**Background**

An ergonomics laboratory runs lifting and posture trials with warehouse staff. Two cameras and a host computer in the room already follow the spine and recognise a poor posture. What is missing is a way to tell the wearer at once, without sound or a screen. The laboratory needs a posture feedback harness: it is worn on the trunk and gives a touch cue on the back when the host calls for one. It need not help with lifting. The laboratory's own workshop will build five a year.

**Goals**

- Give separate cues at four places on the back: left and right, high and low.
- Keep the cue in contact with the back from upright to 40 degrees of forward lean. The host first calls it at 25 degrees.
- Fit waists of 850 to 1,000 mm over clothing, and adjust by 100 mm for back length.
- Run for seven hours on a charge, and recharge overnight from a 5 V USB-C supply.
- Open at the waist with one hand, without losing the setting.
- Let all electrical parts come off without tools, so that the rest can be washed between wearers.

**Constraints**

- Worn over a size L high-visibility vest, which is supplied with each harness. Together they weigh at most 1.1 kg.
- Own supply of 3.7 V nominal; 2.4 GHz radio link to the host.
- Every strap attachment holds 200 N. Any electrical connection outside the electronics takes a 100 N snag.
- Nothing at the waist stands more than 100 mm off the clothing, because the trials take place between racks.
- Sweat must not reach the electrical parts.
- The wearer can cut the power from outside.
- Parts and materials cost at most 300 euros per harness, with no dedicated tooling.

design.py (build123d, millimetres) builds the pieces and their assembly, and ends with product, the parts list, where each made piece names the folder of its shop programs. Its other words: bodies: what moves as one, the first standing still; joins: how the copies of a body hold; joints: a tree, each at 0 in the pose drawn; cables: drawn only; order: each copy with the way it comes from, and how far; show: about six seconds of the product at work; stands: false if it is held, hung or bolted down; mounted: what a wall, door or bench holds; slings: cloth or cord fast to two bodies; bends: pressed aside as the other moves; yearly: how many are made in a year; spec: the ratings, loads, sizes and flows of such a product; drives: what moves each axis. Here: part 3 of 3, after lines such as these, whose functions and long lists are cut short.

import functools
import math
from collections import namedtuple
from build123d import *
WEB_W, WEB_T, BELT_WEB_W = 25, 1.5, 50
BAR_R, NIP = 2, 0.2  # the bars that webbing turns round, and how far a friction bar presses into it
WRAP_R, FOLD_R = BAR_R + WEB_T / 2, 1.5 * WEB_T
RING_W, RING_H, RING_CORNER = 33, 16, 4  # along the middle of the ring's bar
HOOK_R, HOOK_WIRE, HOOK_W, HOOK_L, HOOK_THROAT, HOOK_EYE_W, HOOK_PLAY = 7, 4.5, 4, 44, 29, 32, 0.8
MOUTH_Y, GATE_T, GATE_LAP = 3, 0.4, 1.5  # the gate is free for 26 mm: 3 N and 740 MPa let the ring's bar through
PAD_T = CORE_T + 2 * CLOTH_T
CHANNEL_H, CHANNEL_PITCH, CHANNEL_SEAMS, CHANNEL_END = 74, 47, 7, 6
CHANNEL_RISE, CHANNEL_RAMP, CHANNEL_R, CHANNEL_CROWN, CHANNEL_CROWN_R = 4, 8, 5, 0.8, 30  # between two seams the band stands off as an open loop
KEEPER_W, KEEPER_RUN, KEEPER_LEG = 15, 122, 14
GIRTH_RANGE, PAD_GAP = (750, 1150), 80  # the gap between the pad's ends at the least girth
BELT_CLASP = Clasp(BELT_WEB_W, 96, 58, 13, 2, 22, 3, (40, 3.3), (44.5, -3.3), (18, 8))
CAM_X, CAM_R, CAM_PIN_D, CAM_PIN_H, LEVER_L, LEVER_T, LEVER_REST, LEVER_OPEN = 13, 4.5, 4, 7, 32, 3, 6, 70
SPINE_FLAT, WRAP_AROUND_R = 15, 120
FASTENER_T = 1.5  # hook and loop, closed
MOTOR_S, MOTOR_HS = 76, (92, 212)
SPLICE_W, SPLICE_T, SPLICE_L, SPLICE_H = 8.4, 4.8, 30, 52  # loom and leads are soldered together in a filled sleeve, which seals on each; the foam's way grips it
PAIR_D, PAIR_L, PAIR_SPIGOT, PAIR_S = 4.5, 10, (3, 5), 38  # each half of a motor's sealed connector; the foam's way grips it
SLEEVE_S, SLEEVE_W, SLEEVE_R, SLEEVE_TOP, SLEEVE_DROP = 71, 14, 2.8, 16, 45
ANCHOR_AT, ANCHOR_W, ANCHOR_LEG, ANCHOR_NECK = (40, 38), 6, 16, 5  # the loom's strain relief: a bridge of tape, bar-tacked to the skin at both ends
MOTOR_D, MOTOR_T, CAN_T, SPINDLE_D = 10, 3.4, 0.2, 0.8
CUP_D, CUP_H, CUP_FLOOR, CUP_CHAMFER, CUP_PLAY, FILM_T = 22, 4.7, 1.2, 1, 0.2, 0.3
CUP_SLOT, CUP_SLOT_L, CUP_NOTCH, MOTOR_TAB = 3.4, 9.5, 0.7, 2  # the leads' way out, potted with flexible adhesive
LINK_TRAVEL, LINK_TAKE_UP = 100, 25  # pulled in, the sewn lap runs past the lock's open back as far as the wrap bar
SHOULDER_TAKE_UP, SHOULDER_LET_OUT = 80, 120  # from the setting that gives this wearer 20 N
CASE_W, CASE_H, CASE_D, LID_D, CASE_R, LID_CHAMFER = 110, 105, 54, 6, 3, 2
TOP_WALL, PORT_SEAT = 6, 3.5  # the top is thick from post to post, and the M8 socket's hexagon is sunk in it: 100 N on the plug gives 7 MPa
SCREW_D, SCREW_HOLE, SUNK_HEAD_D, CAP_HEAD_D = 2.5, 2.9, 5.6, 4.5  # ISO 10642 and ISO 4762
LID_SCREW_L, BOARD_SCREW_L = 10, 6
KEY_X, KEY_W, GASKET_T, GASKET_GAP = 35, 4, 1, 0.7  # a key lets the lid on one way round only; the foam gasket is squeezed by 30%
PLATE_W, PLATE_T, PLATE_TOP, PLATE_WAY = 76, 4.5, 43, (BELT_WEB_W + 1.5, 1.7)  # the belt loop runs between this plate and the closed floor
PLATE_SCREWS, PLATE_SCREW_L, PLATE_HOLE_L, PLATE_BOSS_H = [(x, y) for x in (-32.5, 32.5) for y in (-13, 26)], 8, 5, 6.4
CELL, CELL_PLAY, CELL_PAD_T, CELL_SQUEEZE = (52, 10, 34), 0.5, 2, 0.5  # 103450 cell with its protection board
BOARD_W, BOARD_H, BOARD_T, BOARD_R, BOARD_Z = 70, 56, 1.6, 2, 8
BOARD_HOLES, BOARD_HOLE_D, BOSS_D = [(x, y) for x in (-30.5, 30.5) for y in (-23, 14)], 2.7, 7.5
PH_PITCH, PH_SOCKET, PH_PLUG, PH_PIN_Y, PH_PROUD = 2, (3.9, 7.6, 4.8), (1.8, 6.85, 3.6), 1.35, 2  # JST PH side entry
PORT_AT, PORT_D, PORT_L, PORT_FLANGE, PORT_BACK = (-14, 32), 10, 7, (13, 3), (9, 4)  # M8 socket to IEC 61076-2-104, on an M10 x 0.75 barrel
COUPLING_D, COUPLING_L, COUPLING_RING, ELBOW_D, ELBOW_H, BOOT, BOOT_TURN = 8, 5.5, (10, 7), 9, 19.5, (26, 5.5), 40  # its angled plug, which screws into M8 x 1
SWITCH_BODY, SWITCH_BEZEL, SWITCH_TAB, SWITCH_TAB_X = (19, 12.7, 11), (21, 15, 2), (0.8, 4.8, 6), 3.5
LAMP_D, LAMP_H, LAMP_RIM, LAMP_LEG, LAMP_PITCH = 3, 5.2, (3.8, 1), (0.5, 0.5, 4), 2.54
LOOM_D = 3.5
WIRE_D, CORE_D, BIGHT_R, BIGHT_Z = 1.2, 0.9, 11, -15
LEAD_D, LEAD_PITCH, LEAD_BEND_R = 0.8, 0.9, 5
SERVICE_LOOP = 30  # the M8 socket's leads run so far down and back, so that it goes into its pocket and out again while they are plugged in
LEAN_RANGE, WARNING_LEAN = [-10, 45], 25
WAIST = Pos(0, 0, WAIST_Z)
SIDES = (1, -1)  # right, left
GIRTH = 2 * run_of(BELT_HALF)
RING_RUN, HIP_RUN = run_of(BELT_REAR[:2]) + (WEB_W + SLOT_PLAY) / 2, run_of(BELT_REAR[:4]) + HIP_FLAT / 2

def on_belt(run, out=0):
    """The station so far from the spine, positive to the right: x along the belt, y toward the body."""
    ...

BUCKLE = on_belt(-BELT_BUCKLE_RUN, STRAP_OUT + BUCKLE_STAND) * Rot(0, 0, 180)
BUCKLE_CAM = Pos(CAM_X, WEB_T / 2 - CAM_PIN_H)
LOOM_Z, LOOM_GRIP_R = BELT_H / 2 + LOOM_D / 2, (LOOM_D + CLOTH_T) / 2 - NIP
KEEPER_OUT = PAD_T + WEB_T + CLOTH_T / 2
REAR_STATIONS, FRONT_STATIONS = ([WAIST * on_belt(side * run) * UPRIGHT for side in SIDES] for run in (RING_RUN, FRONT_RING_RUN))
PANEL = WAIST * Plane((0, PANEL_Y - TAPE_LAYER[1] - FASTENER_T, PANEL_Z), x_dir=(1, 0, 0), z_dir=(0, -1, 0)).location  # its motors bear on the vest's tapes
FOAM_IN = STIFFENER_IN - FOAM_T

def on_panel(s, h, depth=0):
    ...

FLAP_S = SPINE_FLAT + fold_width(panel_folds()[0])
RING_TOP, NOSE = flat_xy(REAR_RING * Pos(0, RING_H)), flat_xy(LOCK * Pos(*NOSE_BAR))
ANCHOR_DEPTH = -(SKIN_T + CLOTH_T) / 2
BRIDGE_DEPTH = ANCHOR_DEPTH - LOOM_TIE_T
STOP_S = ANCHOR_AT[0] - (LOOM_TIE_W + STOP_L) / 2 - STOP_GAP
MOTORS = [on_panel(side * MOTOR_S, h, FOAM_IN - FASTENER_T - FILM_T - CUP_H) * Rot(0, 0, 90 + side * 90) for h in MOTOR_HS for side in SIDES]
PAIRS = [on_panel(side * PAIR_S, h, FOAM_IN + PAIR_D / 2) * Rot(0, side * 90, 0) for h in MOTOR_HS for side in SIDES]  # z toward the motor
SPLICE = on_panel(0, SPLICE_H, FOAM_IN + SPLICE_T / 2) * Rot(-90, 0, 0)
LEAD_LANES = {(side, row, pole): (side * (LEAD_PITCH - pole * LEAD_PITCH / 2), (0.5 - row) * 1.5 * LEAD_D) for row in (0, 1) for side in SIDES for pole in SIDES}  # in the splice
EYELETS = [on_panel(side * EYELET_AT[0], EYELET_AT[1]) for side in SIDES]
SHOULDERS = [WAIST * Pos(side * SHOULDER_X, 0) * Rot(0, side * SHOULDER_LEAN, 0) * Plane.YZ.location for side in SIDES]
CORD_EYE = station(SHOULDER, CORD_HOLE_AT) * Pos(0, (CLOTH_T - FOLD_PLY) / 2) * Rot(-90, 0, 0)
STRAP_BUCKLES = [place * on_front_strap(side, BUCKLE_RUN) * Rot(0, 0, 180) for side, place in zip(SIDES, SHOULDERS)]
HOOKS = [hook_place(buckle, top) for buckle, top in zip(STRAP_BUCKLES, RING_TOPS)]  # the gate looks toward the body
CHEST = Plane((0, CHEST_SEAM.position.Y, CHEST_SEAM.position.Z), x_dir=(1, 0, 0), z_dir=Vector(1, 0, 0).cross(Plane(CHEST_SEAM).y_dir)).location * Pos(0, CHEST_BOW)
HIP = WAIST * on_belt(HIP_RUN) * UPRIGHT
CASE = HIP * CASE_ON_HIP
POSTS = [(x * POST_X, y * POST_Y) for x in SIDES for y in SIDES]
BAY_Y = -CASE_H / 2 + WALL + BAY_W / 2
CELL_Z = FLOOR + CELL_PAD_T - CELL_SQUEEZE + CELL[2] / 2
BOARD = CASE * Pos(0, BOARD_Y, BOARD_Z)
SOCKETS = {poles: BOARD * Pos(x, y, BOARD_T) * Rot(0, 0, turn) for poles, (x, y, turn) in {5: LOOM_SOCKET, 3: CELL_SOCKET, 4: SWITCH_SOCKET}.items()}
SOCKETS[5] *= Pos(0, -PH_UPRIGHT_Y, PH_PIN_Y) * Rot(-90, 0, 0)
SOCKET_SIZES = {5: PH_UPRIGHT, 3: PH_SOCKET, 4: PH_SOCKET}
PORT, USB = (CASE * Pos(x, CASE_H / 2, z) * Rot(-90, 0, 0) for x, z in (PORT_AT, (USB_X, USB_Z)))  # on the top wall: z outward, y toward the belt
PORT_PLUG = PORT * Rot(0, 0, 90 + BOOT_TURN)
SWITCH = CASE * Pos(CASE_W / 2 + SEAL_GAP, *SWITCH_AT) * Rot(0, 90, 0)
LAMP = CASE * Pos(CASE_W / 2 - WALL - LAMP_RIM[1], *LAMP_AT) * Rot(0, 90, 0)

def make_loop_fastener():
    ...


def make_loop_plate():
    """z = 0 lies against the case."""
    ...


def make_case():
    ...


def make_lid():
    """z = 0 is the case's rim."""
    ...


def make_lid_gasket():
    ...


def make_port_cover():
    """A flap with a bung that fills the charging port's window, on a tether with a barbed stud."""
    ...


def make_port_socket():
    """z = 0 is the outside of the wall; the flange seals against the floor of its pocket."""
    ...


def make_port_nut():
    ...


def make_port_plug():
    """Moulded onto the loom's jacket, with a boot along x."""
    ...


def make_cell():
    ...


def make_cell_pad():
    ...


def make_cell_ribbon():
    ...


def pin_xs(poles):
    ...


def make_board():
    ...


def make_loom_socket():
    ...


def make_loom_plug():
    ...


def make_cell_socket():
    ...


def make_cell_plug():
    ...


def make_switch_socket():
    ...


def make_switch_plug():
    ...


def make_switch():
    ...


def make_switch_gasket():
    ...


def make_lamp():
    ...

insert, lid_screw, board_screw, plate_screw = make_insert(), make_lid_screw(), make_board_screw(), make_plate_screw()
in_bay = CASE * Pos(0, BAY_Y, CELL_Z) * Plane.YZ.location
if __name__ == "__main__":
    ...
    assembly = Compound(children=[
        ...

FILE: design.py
        HIP * Pos(-FOLD_R - (WEB_T + FASTENER_T) / 2, 0) * make_loop_fastener(),  # Loop fastener-1
        CASE * make_loop_plate(),  # Loop plate-1
        CASE * make_case(),  # Case-1
        CASE * Pos(0, 0, CASE_D) * make_lid(),  # Lid-1
        CASE * Pos(0, 0, CASE_D + GASKET_GAP - GASKET_T) * make_lid_gasket(),  # Lid gasket-1
        *[CASE * Pos(x, y, CASE_D) * insert for x, y in POSTS],  # Insert
        *[BOARD * Pos(x, y) * insert for x, y in BOARD_HOLES],  # Insert
        *[CASE * Pos(x, y) * Rot(180, 0, 0) * insert for x, y in PLATE_SCREWS],  # Insert
        *[CASE * Pos(x, y, -PLATE_T) * Rot(180, 0, 0) * plate_screw for x, y in PLATE_SCREWS],  # Plate screw
        *[CASE * Pos(x, y, CASE_D + LID_D) * lid_screw for x, y in POSTS],  # Lid screw
        *[BOARD * Pos(x, y, BOARD_T) * board_screw for x, y in BOARD_HOLES],  # Board screw
        BOARD * make_board(),  # Board-1
        in_bay * make_cell(),  # Cell-1
        in_bay * make_cell_pad(),  # Cell pad-1
        in_bay * make_cell_ribbon(),  # Cell ribbon-1
        USB * make_port_cover(),  # Port cover-1
        PORT * make_port_socket(),  # Port socket-1
        PORT * make_port_nut(),  # Port nut-1
        PORT_PLUG * make_port_plug(),  # Port plug-1
        SOCKETS[5] * make_loom_socket(),  # Loom socket-1
        SOCKETS[5] * make_loom_plug(),  # Loom plug-1
        SOCKETS[3] * make_cell_socket(),  # Cell socket-1
        SOCKETS[3] * make_cell_plug(),  # Cell plug-1
        SOCKETS[4] * make_switch_socket(),  # Switch socket-1
        SOCKETS[4] * make_switch_plug(),  # Switch plug-1
        SWITCH * make_switch(),  # Switch-1
        SWITCH * make_switch_gasket(),  # Switch gasket-1
        LAMP * make_lamp(),  # Lamp-1
    ])


def made(name, material, finish="black fabric", **more):
    return {name: {"folder": name.lower().replace(" ", "_"), "material": material, "finish": finish, **more}}


def bought(name, what, material, finish, grams, **more):
    return {name: {"bought": what, "material": material, "finish": finish, "grams": grams, **more}}


def thread(male, d, pitch, start, end):
    return {"male": male, "d": d, "pitch": pitch, "from": [0, 0, start], "to": [0, 0, end]}


VEST, MOTOR = "high-visibility vest, size L", "coin vibration motor 10 x 3.4, 3 V 80 mA, 12000 rpm"
BUCKLE_NAME, CLASP_NAME = "side-release buckle for 50 mm webbing, adjustable at the plug", "side-release buckle for 25 mm webbing, adjustable at both ends"
HOOK_NAME, STRAP_BUCKLE_NAME = "snap hook for 25 mm webbing", "toothed cam buckle with its spring for 25 mm webbing, 1 kN"
PAIR_NAME = "moulded micro connector 4.5 mm, 2 poles, 1 A, IP67, with flying leads"
SWITCH_NAME = "splash-proof snap-in rocker switch 19 x 13, 3 A"

CLOTH = ["Belt lining", "Belt cover", "Belt channels", "Belt webbing", "Belt tail", "Buckle strap", "Tail keeper", "Ring tab", "Ring loop", "Loom keeper", "Lock tab", "Link strap",
         "Shoulder strap", "Right front strap", "Left front strap", "Front tie", "Strap guide", "Strap patch", "Shoulder cover", "Shoulder lining", "Chest strap",
         "Panel lining", "Corner patch", "Anchor patch", "Loom sleeve", "Loom anchor", "Case loop"]
PIECES = [
    *[made(name, "fabric") for name in CLOTH],
    *[bought(name, "woven elastic 25 x 1, 280 long, 20 N at 65% stretch, full stretch 130%", "fabric", "black fabric", 6) for name in ("Right elastic", "Left elastic")],
    made("Cell ribbon", "fabric", "red fabric"),
    *[made(name, "foam", "dark grey foam") for name in ("Belt core", "Panel foam", "Shoulder foam", "Cell pad", "Lid gasket")],
    *[made(name, "fabric", "#232325 fabric") for name in ("Panel skin", "Top band")],  # polyester cloth coated with polyurethane, at most 400 g/m2 for the skin
    *[made(name, "PETG", "#2a2a2c plastic") for name in ("Case", "Lid", "Loop plate", "Motor cup")],
    made("Stiffener", "PP", "black plastic", flexible=True),
    made("Cup film", "PET", "clear"),
    made("Board", "FR4", "green plastic"),
    *[bought(name, VEST, "fabric", "#dcf53c fabric", grams) for name, grams in (("Vest yoke", 40), ("Vest waist", 25), ("Vest skirt", 45))],
    *[bought(name, VEST, "fabric", "#b4b8be fabric", grams) for name, grams in (("Waist tape", 15), ("Right tape", 10), ("Left tape", 10), ("Right tape foot", 1), ("Left tape foot", 1))],
    *[bought(name, VEST, "fabric", "#7d8a80 fabric", grams) for name, grams in (("Vest binding", 5), ("Right armhole", 3), ("Left armhole", 3))],
    bought("Belt binding", "binding tape 30 mm, polyester", "fabric", "black fabric", 23),
    bought("Loop fastener", "sew-on hook-and-loop tape 50 mm", "fabric", "black fabric", 3),  # both tapes as one solid
    bought("Lining fastener", "sew-on hook-and-loop tape 16 mm", "fabric", "black fabric", 2),  # likewise
    bought("Cup fastener", "self-adhesive hook-and-loop coin 22 mm", "fabric", "black fabric", 0.3),  # likewise, and notched for the leads
    *[bought(name, CLASP_NAME, "acetal (POM)", "black plastic", grams) for name, grams in (("Chest socket", 7), ("Chest plug", 5))],
    *[bought(name, BUCKLE_NAME, "acetal (POM)", "black plastic", grams) for name, grams in (("Buckle", 20), ("Buckle plug", 12))],
    *[bought(name, STRAP_BUCKLE_NAME, "aluminium 6061-T6", "black paint", grams) for name, grams in (("Strap buckle", 21), ("Strap lever", 11))],
    bought("Ring", "welded loop ring for 25 mm webbing", "structural steel S355", "blackened steel", 9),
    bought("Ladder lock", "ladder lock for 25 mm webbing", "aluminium 6061-T6", "aluminium", 13),
    bought("Hook", HOOK_NAME, "structural steel S355", "blackened steel", 19),
    bought("Hook gate", HOOK_NAME, "stainless spring steel 301", "stainless steel", 0.4, flexible=True),
    bought("Eyelet", "eyelet 10 mm with washer", "brass C260", "nickel", 2),  # both as one solid
    bought("Strap eyelet", "eyelet 8 mm with washer", "brass C260", "blackened steel", 1.5),  # likewise
    bought("Loom tie", "releasable cable tie 3.6 x 100, 180 N", "PA6", "black plastic", 0.3, flexible=True),
    bought("Loom stop", "adhesive-lined heat-shrink sleeve 6 x 10", "PVC", "black plastic", 0.2),
    bought("Cord", "braided nylon cord 3 mm", "fabric", "white fabric", 1),
    bought("Splice", "adhesive-lined heat-shrink sleeve 9 x 30, filled with hot-melt sealant", "PVC", "black plastic", 1.2),  # five staggered joints are potted in it, each in a thin sleeve of its own
    *[bought(name, PAIR_NAME, "TPU", "black plastic", 0.3) for name in ("Motor socket", "Motor plug")],
    bought("Motor can", MOTOR, "steel DC01", "nickel", 0.5),
    bought("Motor rotor", MOTOR, "brass C360", "brass", 0.7),
    bought("Cell", "lithium polymer cell 103450, 3.7 V 2000 mAh, with protection and thermistor", "aluminium 3003-H14", "aluminium", 36),
    bought("Port socket", "M8 panel socket, 5 poles, 3 A, IP67, with its seal and flying leads", "brass C360", "nickel", 6,
           threads=[thread(True, PORT_D, 0.75, PORT_L, -PORT_SEAT), thread(False, COUPLING_D, 1, PORT_L, 0)]),
    bought("Port plug", "M8 angled screw-locking plug, 5 poles, 3 A, IP67, moulded on its cable", "TPU", "black plastic", 6, threads=[thread(True, COUPLING_D, 1, PORT_L - COUPLING_L, PORT_L)]),
    {"Port nut": {"bought": f"ISO4035 M{PORT_D}x0.75", "finish": "blackened steel"}},
    bought("Port cover", "tethered port cover for USB-C", "silicone", "black rubber", 0.7),
    *[bought(f"{use} socket", f"JST {kind}B-PH-K socket, 2 A", "PA6", "white plastic", 0.4) for use, kind in (("Loom", "B5"), ("Cell", "S3"), ("Switch", "S4"))],
    *[bought(f"{use} plug", f"JST PHR-{poles} plug, 2 A", "PA6", "white plastic", 0.3) for use, poles in (("Loom", 5), ("Cell", 3), ("Switch", 4))],
    bought("Switch", SWITCH_NAME, "PA6", "black plastic", 4),
    bought("Switch gasket", SWITCH_NAME, "silicone", "black rubber", 0.1),
    {"Lamp": {"bought": "LED 3"}, "Insert": {"bought": "INSERT M2.5x4"}, "Board screw": {"bought": f"ISO4762 M{SCREW_D}x{BOARD_SCREW_L}"}},
    {f"{use} screw": {"bought": f"ISO10642 M{SCREW_D}x{length}", "finish": "blackened steel"} for use, length in (("Lid", LID_SCREW_L), ("Plate", PLATE_SCREW_L))},
]


def at(place, point=(0, 0, 0)):
    return list((place * Pos(*point)).position)


def move(place, way):
    return list((place * Pos(*way)).position - place.position)


def toward(place, way=(0, 0, 1)):
    return list(Vector(move(place, way)).normalized())


def through(body, place, point, way):
    return [body, at(place, point), toward(place, way)]


def copies(name, *numbers):
    return [f"{name}-{n}" for n in numbers or (1, 2)]


def put(names, place, way=(0, 0, 1), travel=30):
    return {"put": names, "from": toward(place, way), "travel": travel}


def threaded(*names):
    return [{"put": [name], "in_place": "threaded"} for name in names]


def motor_leads(side, row, pole):
    """One pole of a motor: from the splice up the trunk and along a branch in the foam to the socket, and from the plug on to the motor's tab."""
    h, depth, pair = MOTOR_HS[row] + pole * LEAD_PITCH / 2, FOAM_IN + PAIR_D / 2, PAIRS[2 * row + SIDES.index(side)]
    lane, level = LEAD_LANES[side, row, pole]

    def in_branch(s, depth=depth):
        return through("back", on_panel(side * s, h, depth), (0, 0, 0), (side, 0, 0))

    def on_pair(end):
        return through("back", pair, (0, pole * LEAD_PITCH / 2, end * PAIR_L), (0, 0, 1))

    trunk_way = [through("back", SPLICE, (lane, level, up), (0, 0, 1)) for up in (SPLICE_L / 2, h - LEAD_BEND_R - SPLICE_H)]
    tab = in_branch(MOTOR_S - MOTOR_D / 2 + CAN_T - MOTOR_TAB - LEAD_D / 2, FOAM_IN - FASTENER_T - FILM_T - LEAD_D)
    ways = [*trunk_way, in_branch(abs(lane) + LEAD_BEND_R), in_branch(SPINE_FLAT), on_pair(-1)], [on_pair(1), in_branch(FLAP_S), tab]
    return [{"d": LEAD_D, "finish": "red plastic" if pole > 0 else "blue plastic", "through": way} for way in ways]


def plug_lead(poles, pin, colour, *points, d=WIRE_D):
    """A wire in the case that ends on that pin of a plug."""
    _, length, height = SOCKET_SIZES[poles]
    end = through("belt", SOCKETS[poles], (pin_xs(poles)[pin - 1], PH_PIN_Y - length - PH_PROUD, height / 2), (0, 1, 0))
    return {"d": d, "finish": f"{colour} plastic", "through": [*points, end]}


def port_lead(pin, colour):
    """One of the M8 socket's flying leads, which loops back under it to the loom plug."""
    x, back, bend = -pin_xs(5)[pin - 1], -PORT_SEAT - PORT_FLANGE[1] - PORT_BACK[1], LEAD_BEND_R
    low = back - SERVICE_LOOP
    points = [((x / 2, 0, back), (0, 0, -1)), ((x, 0, low), (0, 0, -1)), ((x, bend, low - bend), (0, 1, 0)), *[((x, 2 * bend, z), (0, 0, 1)) for z in (low, back - bend)]]
    return plug_lead(5, pin, colour, *(through("belt", PORT, *point) for point in points), d=CORE_D)


def loom_on_belt(run, out, z, way):
    return through("belt", WAIST * on_belt(run, out), (0, 0, z), way)


def loom_on_panel(s, h, depth, way):
    return through("back", on_panel(s, h, depth), (0, 0, 0), way)


BIGHT_OUT, BIGHT_RUNS = PAD_T + WEB_T + CHANNEL_RISE / 2, [CHANNEL_PITCH / 2 + side * BIGHT_R for side in SIDES]
LOOM = [
    # It begins at the plug's contacts, and the moulding holds its jacket through elbow and boot
    *[through("belt", PORT_PLUG, (0, 0, z), (0, 0, 1)) for z in (0, ELBOW_H - BIGHT_R)],
    *[through("belt", PORT_PLUG, (x, 0, ELBOW_H), (1, 0, 0)) for x in (BIGHT_R, BOOT[0])],
    *[loom_on_belt(KEEPER_RUN + side * KEEPER_W / 2, KEEPER_OUT + LOOM_GRIP_R, LOOM_Z, (-1, 0, 0)) for side in SIDES],
    *[loom_on_belt(RING_RUN + side * RING_W / 2, BIGHT_OUT, LOOM_Z, (-1, 0, 0)) for side in SIDES],
    # The slack for both link straps let right out is tucked into the channel beside the spine, and draws out of it
    loom_on_belt(BIGHT_RUNS[0] + BIGHT_R, BIGHT_OUT, LOOM_Z + WEB_T, (-1, 0, 0)),
    *[loom_on_belt(BIGHT_RUNS[0], BIGHT_OUT, z, (0, 0, -1)) for z in (LOOM_Z + WEB_T - BIGHT_R, BIGHT_Z)],
    loom_on_belt(CHANNEL_PITCH / 2, BIGHT_OUT, BIGHT_Z - BIGHT_R, (-1, 0, 0)),
    *[loom_on_belt(BIGHT_RUNS[1], BIGHT_OUT, z, (0, 0, 1)) for z in (BIGHT_Z, CHANNEL_H / 2)],
    *[loom_on_panel(SLEEVE_S, h, ANCHOR_DEPTH - SLEEVE_R, (0, 1, 0)) for h in (-SLEEVE_DROP, SLEEVE_TOP, ANCHOR_AT[1] - BIGHT_R)],
    *[loom_on_panel(s, ANCHOR_AT[1], BRIDGE_DEPTH - LOOM_GRIP_R, (-1, 0, 0)) for s in (SLEEVE_S - BIGHT_R, ANCHOR_AT[0], STOP_S, BIGHT_R)],
    *[loom_on_panel(0, h, FOAM_IN + SPLICE_T / 2, (0, 1, 0)) for h in (ANCHOR_AT[1] + BIGHT_R, SPLICE_H + SPLICE_L / 2)],
]
CABLES = [
    {"d": LOOM_D, "finish": "black rubber", "through": LOOM},
    *[port_lead(pin, colour) for pin, colour in enumerate(("brown", "white", "blue", "black", "grey"), 1)],
    *[lead for lane in LEAD_LANES for lead in motor_leads(*lane)],
    *[
        plug_lead(3, pin, colour, through("belt", CASE, (CELL[0] / 2, BAY_Y, CELL_Z + 8 + 2 * pin), (1, 0, 0)), through("belt", CASE, (CELL[0] / 2, BAY_Y + 16, CELL_Z + 2 * pin), (-1, 0, -0.4)),
                  through("belt", CASE, (8, BAY_Y + 18, 10 + 2 * pin), (-1, 0, 0)))
        for pin, colour in enumerate(("red", "black", "yellow"), 1)
    ],
    *[plug_lead(4, pin, "red", through("belt", SWITCH, (side * SWITCH_TAB_X, 0, -SWITCH_BODY[2] - SWITCH_TAB[2]), (0, 0, -1)), through("belt", CASE, (16 + 2 * pin, -22, 18 + 2 * side), (-0.5, 0, -1))) for pin, side in ((1, -1), (2, 1))],
    *[
        plug_lead(4, pin, colour, through("belt", LAMP, (side * LAMP_PITCH / 2, 0, -LAMP_LEG[2]), (0, 0, -1)), through("belt", CASE, (12 + 2 * pin, -14, 26 - side), (0, -1, -1)))
        for pin, side, colour in ((3, -1, "green"), (4, 1, "black"))
    ],
]

FOUR = 1, 2, 3, 4
TOP_INSERTS, FLOOR_INSERTS = copies("Insert", *range(1, 9)), copies("Insert", *range(9, 13))
ARMHOLES, TAPE_FEET, ELASTICS, FRONT_STRAP_COPIES = ([f"Right {name}-1", f"Left {name}-1"] for name in ("armhole", "tape foot", "elastic", "front strap"))
BACK = [
    "Panel skin-1", "Top band-1", "Stiffener-1", "Panel foam-1", "Panel lining-1", "Loom sleeve-1", "Loom anchor-1", "Loom tie-1", "Loom stop-1", "Splice-1", "Chest socket-1", "Chest plug-1",
    "Vest yoke-1", "Vest waist-1", "Right tape-1", "Left tape-1", *ARMHOLES, *TAPE_FEET, *ELASTICS,
    *[copy for name in ("Corner patch", "Anchor patch", "Eyelet", "Lock tab", "Ladder lock", "Cord", "Chest strap", "Lining fastener") for copy in copies(name)],
    *[copy for name in ("Shoulder strap", "Strap patch", "Strap eyelet", "Shoulder cover", "Shoulder foam", "Shoulder lining") for copy in copies(name)],
    *[copy for name in ("Motor cup", "Motor can", "Cup film", "Cup fastener", "Motor socket", "Motor plug", "Strap guide") for copy in copies(name, *FOUR)],
]
JOINS = [
    # The vest is a garment of its own: the harness lies snug round it, and has no join to it
    *[[copy, "Vest yoke-1", "sew"] for copy in ("Right tape-1", "Left tape-1", "Vest waist-1", *ARMHOLES)],
    *[[copy, "Vest skirt-1", "sew"] for copy in ("Waist tape-1", "Vest binding-1", "Vest waist-1")],
    *[[copy, cloth, "sew"] for copy in TAPE_FEET for cloth in ("Vest yoke-1", "Vest skirt-1")],
    ["Belt core-1", "Belt lining-1", "glue"], ["Belt core-1", "Belt cover-1", "glue"],
    *[[copy, "Belt binding-1", "sew"] for copy in ("Belt lining-1", "Belt cover-1", "Loom keeper-1", *copies("Ring tab"))],
    *[[copy, "Belt webbing-1", "sew"] for copy in ("Belt cover-1", "Belt channels-1", "Belt tail-1", "Buckle strap-1", *copies("Ring tab"))],
    ["Ring loop-1", "Belt tail-1", "sew"], ["Ring loop-2", "Buckle strap-1", "sew"], ["Tail keeper-1", "Belt cover-1", "sew"],
    ["Loop fastener-1", "Case loop-1", "sew"],
    ["Case loop-1", "Belt binding-1", "linked"],
    # Rings, ladder locks and the case hang captive in their loops
    *[[f"{web}-{n}", f"{bar}-{n}", "tie"] for web, bar in (("Link strap", "Ring"), ("Front tie", "Strap buckle"), ("Front tie", "Hook")) for n in (1, 2)],
    ["Buckle strap-1", "Buckle-1", "tie"],
    *[[copy, "Panel skin-1", "sew"] for copy in ("Top band-1", "Stiffener-1", "Loom sleeve-1", "Loom anchor-1", *copies("Corner patch"), *copies("Anchor patch"), *copies("Lining fastener"))],
    ["Panel foam-1", "Stiffener-1", "sew"], ["Loom tie-1", "Loom anchor-1", "tie"],
    *[[copy, "Panel lining-1", "sew"] for copy in copies("Lining fastener")],  # one tape to the skin and one to the lining, which peels off
    *[[f"Strap guide-{n}", f"{name}-{(n + 1) // 2}", "sew"] for n in FOUR for name in ("Shoulder strap", "Shoulder cover")],
    *[
        join
        for n in (1, 2)
        for join in (
            [f"Lock tab-{n}", f"Anchor patch-{n}", "sew"],  # the same three bar tacks go on through the skin
            [f"Eyelet-{n}", "Panel skin-1", "crimp"], [f"Strap eyelet-{n}", f"Shoulder strap-{n}", "crimp"], [f"Cord-{n}", f"Eyelet-{n}", "tie"], [f"Cord-{n}", f"Strap eyelet-{n}", "tie"],
            *([f"{name}-{n}", f"Shoulder strap-{n}", "sew"] for name in ("Strap patch", "Chest strap")),
            [ELASTICS[n - 1], f"Shoulder strap-{n}", "sew"], [ELASTICS[n - 1], FRONT_STRAP_COPIES[n - 1], "sew"], [FRONT_STRAP_COPIES[n - 1], f"Shoulder strap-{n}", "sew"],
            [f"Shoulder foam-{n}", f"Shoulder cover-{n}", "glue"], [f"Shoulder foam-{n}", f"Shoulder lining-{n}", "glue"],
            [f"Hook-{n}", f"Ring-{n + 2}", "linked"],
        )
    ],
    # One coin of each pair sticks to the cup's film and one to the foam, so that the cup peels off
    *[[f"{a}-{n}", f"{b}-{n}", "glue"] for a, b in (("Motor can", "Motor cup"), ("Cup film", "Motor cup"), ("Cup fastener", "Cup film")) for n in FOUR],
    *[join for n in FOUR for join in ([f"Cup fastener-{n}", "Panel foam-1", "glue"], [f"Motor plug-{n}", f"Motor socket-{n}", "press"])],
    *[[copy, "Case-1", "press"] for copy in TOP_INSERTS + FLOOR_INSERTS],  # melted in with a hot tip
    *[join for use in ("Loom", "Cell", "Switch") for join in ([f"{use} socket-1", "Board-1", "solder"], [f"{use} plug-1", f"{use} socket-1", "press"])],
    ["Port plug-1", "Port socket-1", "press"],  # the contacts' sleeves grip their pins, and the coupling screw locks the pair
    ["Cell pad-1", "Cell-1", "glue"], ["Cell ribbon-1", "Case-1", "glue"], ["Lid gasket-1", "Lid-1", "glue"],
    ["Switch-1", "Case-1", "snap"], ["Port cover-1", "Case-1", "snap"], ["Lamp-1", "Case-1", "glue"],
]
LEVERS = "right strap lever", "left strap lever"
JOINTS = [
    {"name": "trunk lean", "type": "hinge", "on": "belt", "moves": "back", "at": [0, *at(REAR_STATIONS[0], RING_TOP)[1:]], "axis": [-1, 0, 0], "range": LEAN_RANGE, "flexes": "Link strap-1", "holds_by": "load"},
    *[
        {"name": f"{side} link strap", "type": "slide", "on": "back", "moves": f"{side} link", "at": at(place, NOSE), "axis": [0, 0, 1], "range": [-LINK_TAKE_UP, LINK_TRAVEL], "holds_by": [f"Ladder lock-{n}", f"Link strap-{n}"]}
        for n, (side, place) in enumerate(zip(("right", "left"), REAR_STATIONS), 1)
    ],
    # A front strap runs through its cam buckle: in as far as the elastic's lap, and out as far as its sewn-back end
    *[
        joint
        for n, (side, place) in enumerate(zip(("right", "left"), STRAP_BUCKLES), 1)
        for joint in (
            {"name": f"{side} shoulder strap", "type": "slide", "on": "belt", "moves": f"{side} strap", "at": at(place), "axis": toward(place, (1, 0, 0)),
             "range": [-SHOULDER_TAKE_UP, SHOULDER_LET_OUT], "after": {f"{side} strap lever": LEVER_OPEN}, "holds_by": [f"Strap lever-{n}", FRONT_STRAP_COPIES[n - 1]]},
            {"name": f"{side} strap lever", "type": "hinge", "on": "belt", "moves": f"{side} lever", "at": at(place * BUCKLE_CAM), "axis": toward(place),
             "range": [0, LEVER_OPEN], "holds_by": [f"Strap lever-{n}", FRONT_STRAP_COPIES[n - 1]]},
        )
    ],
    {"name": "belt girth", "type": "slide", "on": "plug", "moves": "tail", "at": at(WAIST * BUCKLE, BELT_CLASP.nose), "axis": toward(BUCKLE, (1, 0, 0)),
     "range": [GIRTH - girth for girth in GIRTH_RANGE[::-1]], "holds_by": ["Buckle plug-1", "Belt tail-1"]},
    # With its prongs pinched the buckle parts, and the girth stays set
    {"name": "buckle", "type": "slide", "on": "belt", "moves": "plug", "at": at(WAIST * BUCKLE), "axis": toward(BUCKLE, (1, 0, 0)), "range": [0, BELT_CLASP.mouth + BELT_CLASP.window[0]],
     "comes_out": True, "holds_by": ["Buckle plug-1", "Buckle-1"]},
    *[{"name": f"vibrator {n}", "type": "hinge", "on": "back", "moves": f"rotor {n}", "at": at(place, (0, 0, CUP_FLOOR + MOTOR_T / 2)), "axis": toward(place)} for n, place in enumerate(MOTORS, 1)],
]
ORDER = [
    {"put": ["Belt lining-1"]}, put(["Belt core-1"], WAIST, travel=100), put(["Belt cover-1"], WAIST, travel=100), put(["Belt webbing-1"], WAIST, travel=100),
    {"put": ["Belt binding-1"], "in_place": "wound"},  # folded over the edge as it is sewn on
    *[step for n in (1, 2) for step in ({"group": f"ring {n}", "steps": [{"put": [f"Ring-{n}"]}, *threaded(f"Ring tab-{n}")]}, put([f"@ring {n}"], WAIST, travel=100))],
    put(["Belt channels-1"], WAIST, (0, -1, 0), 90),
    {"group": "buckle", "steps": [{"put": ["Buckle-1", "Buckle plug-1"]}, *threaded("Buckle strap-1", "Belt tail-1")]}, put(["@buckle"], WAIST, travel=100),
    *threaded("Tail keeper-1"), put(["Loom keeper-1"], WAIST, travel=30),
    *[step for n, place in enumerate(FRONT_STATIONS, 1) for step in (
        {"group": f"front ring {n}", "steps": [{"put": [f"Ring-{n + 2}"]}, *threaded(f"Ring loop-{n}")]}, put([f"@front ring {n}"], place, (1, 0, 0)))],
    {"group": "case", "steps": [
        {"put": ["Case-1"]}, put(TOP_INSERTS, CASE, travel=60), put(FLOOR_INSERTS, CASE, (0, 0, -1)),
        put(["Loop plate-1"], CASE, (0, 0, -1)), put(copies("Plate screw", *FOUR), CASE, (0, 0, -1)),
        put(["Switch-1", "Switch gasket-1"], SWITCH), put(["Lamp-1"], LAMP, (0, 0, -1), 10),
        {"group": "board", "steps": [{"put": ["Board-1"]}, put(["Loom socket-1", "Cell socket-1", "Switch socket-1"], CASE)]},
        {"put": ["@board"], "path": [move(CASE, (0, -4, 0)), move(CASE, (0, 0, 70))]}, put(copies("Board screw", *FOUR), CASE, travel=60),
        put(["Loom plug-1"], CASE, travel=60),
        {"put": ["Port socket-1"], "path": [move(PORT, (0, 0, -15)), move(CASE, (0, 0, 40))]}, put(["Port nut-1"], PORT), put(["Port cover-1"], USB),
        put(["Cell ribbon-1"], CASE, travel=60),
        {"group": "cell", "steps": [{"put": ["Cell-1"]}, put(["Cell pad-1"], CASE, (1, 0, 0), 55)]}, put(["@cell"], CASE, travel=70),
        put(["Cell plug-1", "Switch plug-1"], CASE, (0, -1, 0), 8),
        {"group": "lid", "steps": [{"put": ["Lid-1"]}, put(["Lid gasket-1"], CASE, (0, 0, -1))]}, put(["@lid"], CASE), put(copies("Lid screw", *FOUR), CASE),
    ]},
    put(["@case"], CASE, travel=70), *threaded("Case loop-1", "Loop fastener-1"),
    {"group": "panel", "steps": [
        {"put": ["Panel skin-1"]}, put(["Top band-1"], PANEL), put([*copies("Corner patch"), *copies("Anchor patch")], PANEL, (0, 0, -1)),
        *[step for n in (1, 2) for step in (
            {"group": f"lock {n}", "steps": [{"put": [f"Ladder lock-{n}"]}, *threaded(f"Lock tab-{n}")]}, put([f"@lock {n}"], PANEL, (0, 0, -1)))],
        *[put([copy], PANEL, (0, 0, -1)) for copy in ("Loom sleeve-1", "Loom anchor-1", "Stiffener-1", "Panel foam-1")],
        put(copies("Lining fastener"), PANEL, (0, 0, -1)), put(copies("Cup fastener", *FOUR), PANEL, (0, 0, -1)),
        *[put([f"Eyelet-{n}"], place) for n, place in enumerate(EYELETS, 1)],
        # With all its sewing done, the loom is laid in, as soldered and potted on the bench, and tied to its anchor. Each motor is plugged to it, and the lining closes over them.
        put(["Loom stop-1", "Splice-1"], PANEL, (0, 0, -1)), {"put": ["Loom tie-1"], "in_place": "tied"},
        *[step for n, (place, pair) in enumerate(zip(MOTORS, PAIRS), 1) for step in (
            {"group": f"vibrator {n}", "steps": [{"put": [f"Motor cup-{n}"]}, put([f"Motor can-{n}", f"Motor rotor-{n}"], place, travel=10), put([f"Cup film-{n}"], place, travel=10)]},
            put([f"@vibrator {n}"], place, (0, 0, -1)),
            {"group": f"connector {n}", "steps": [{"put": [f"Motor socket-{n}"]}, put([f"Motor plug-{n}"], pair, travel=10)]}, put([f"@connector {n}"], PANEL, (0, 0, -1)))],
        put(["Panel lining-1"], PANEL, (0, 0, -1)),
    ]},
    put(["@panel"], PANEL, travel=80), *threaded(*copies("Link strap")), put(["Port plug-1"], PORT, travel=15),
    *[step for n, (place, hook_at, buckle) in enumerate(zip(SHOULDERS, HOOKS, STRAP_BUCKLES), 1) for step in (
        # The elastic is caught in the strap's fold, and the guides hold both to the pad
        {"group": f"shoulder {n}", "steps": [
            {"put": [f"Shoulder strap-{n}"]}, *threaded(ELASTICS[n - 1]),
            put([f"Strap patch-{n}"], place * CORD_EYE), put([f"Strap eyelet-{n}"], place * CORD_EYE),
            *[put([f"{name}-{n}"], place, (-1, -2, 0)) for name in ("Shoulder cover", "Shoulder foam", "Shoulder lining")],
            put(copies("Strap guide", 2 * n - 1, 2 * n), place, (1, 2, 0))]},
        put([f"@shoulder {n}"], place, (0, 1, 0), 100), {"put": [f"Cord-{n}"], "in_place": "tied"},
        {"put": [f"Hook-{n}", f"Hook gate-{n}"], "path": [move(hook_at, (0, -MOUTH_Y - BAR_R - 1, 0)), move(hook_at, (-HOOK_R - HOOK_WIRE - 3 * BAR_R, 0, 0))]},
        # The front strap goes through its buckle before its end is sewn back
        put([f"Strap buckle-{n}", f"Strap lever-{n}"], buckle, (0, -1, 0)), *threaded(f"Front tie-{n}", FRONT_STRAP_COPIES[n - 1]))],
    {"group": "chest", "steps": [{"put": ["Chest socket-1", "Chest plug-1"]}, *threaded(*copies("Chest strap"))]}, put(["@chest"], CHEST, (0, 1, 0)),
    # The wearer pulls the vest on first, and closes the harness over it
    {"put": ["Vest yoke-1", "Vest waist-1", "Vest skirt-1", "Waist tape-1", "Right tape-1", "Left tape-1", "Vest binding-1", *ARMHOLES, *TAPE_FEET], "in_place": "opened"},
]

product = {
    "name": "Posture feedback harness",
    "yearly": 5,
    "pieces": {name: piece for entry in PIECES for name, piece in entry.items()},
    "bodies": {
        "belt": ["Belt lining-1"],
        "right link": ["Link strap-1"], "left link": ["Link strap-2"],
        "back": BACK,
        **{f"{side} {part}": [names[k]] for k, side in enumerate(("right", "left")) for part, names in (("strap", FRONT_STRAP_COPIES), ("lever", copies("Strap lever")))},
        "tail": ["Belt tail-1"], "plug": ["Buckle plug-1"],
        **{f"rotor {n}": [f"Motor rotor-{n}"] for n in FOUR},
    },
    "joins": JOINS,
    "joints": JOINTS,
    "drives": [{"joint": f"vibrator {n}", "by": [f"Motor can-{n}", f"Motor rotor-{n}"], "rated": 0.00005, "peak": 0.00009, "speed": 72000} for n in FOUR],
    "slings": [*[[copy, "belt", "back"] for copy in ("Vest waist-1", *TAPE_FEET, *copies("Link strap"), *FRONT_STRAP_COPIES)], ["Belt tail-1", "belt", "plug"]],
    # In a deep bend the vest's cloth folds against buckles, hooks and rings
    "bends": [
        ["Vest waist-1", "Buckle-1"], ["Vest waist-1", "Buckle plug-1"],
        *[[cloth, copy] for n, cloth in enumerate(ARMHOLES, 1) for copy in (f"Strap buckle-{n}", f"Strap lever-{n}", f"Hook-{n}", f"Ring-{n + 2}")],
    ],
    # Rails
    #   5 V, 500 mA from USB-C to the charger U1, which gives the cell 270 mA and watches its thermistor
    #   3.7 V, 2000 mAh from the protected cell: three wires to the cell plug, the 1 A fuse F1, then the switch
    #   3.3 V, 600 mA from U2 for the radio module (350 mA at most) and the lamp
    #   3.0 V, 500 mA from U3 for the four motors (80 mA each, 120 mA at the start)
    # Loads and inputs
    #   Motors 1 to 4: low-side drivers Q1 to Q4 (5 A) with flyback diodes; loom plug, five leads to the M8 socket (3 A), loom of five 28 AWG cores (1.4 A), potted splice, two leads and a sealed plug (1 A) each
    #   Switch: the stop, which cuts both regulators; two wires on pins 1 and 2 of the switch plug
    #   Lamp: 5 mA from R4 while the switch is on; two wires on pins 3 and 4 of the switch plug
    #   The cameras reach the board by radio, through the host. There is no brake, encoder or fan.
    "cables": CABLES,
    "order": ORDER,
    "show": [
        {"move": {lever: LEVER_OPEN for lever in LEVERS}, "seconds": 0.4},
        {"move": {"belt girth": 5, "right link strap": 15, "left link strap": 15, "right shoulder strap": 15, "left shoulder strap": 15}, "seconds": 0.7},
        {"move": {"belt girth": 0, "right link strap": 0, "left link strap": 0, "right shoulder strap": 0, "left shoulder strap": 0}, "seconds": 0.7},
        {"move": {lever: 0 for lever in LEVERS}, "seconds": 0.4},
        {"light": True, "move": {"trunk lean": WARNING_LEAN + 5}, "seconds": 1.3},
        {"light": True, "move": {f"vibrator {n}": 2160 for n in FOUR}, "seconds": 1.2, "steady": True},
        {"light": True, "move": {"trunk lean": 0}, "seconds": 1.2},
    ],
    "stands": False,
    "mounted": ["Belt lining-1"],  # worn on hips and shoulders
    "spec": {
        "grams": 1100,
        "volts": 3.7,
        "run_hours": 7,
        "loads": [
            *[{"on": copy, "newtons": 200, "way": [0, 0, -1]} for copy in copies("Ladder lock") + copies("Hook")],
            {"on": "Port plug-1", "newtons": 100, "way": toward(CASE), "at": at(PORT, (0, 0, ELBOW_H))},  # a knock, or a snag on the loom
        ],
    },
}
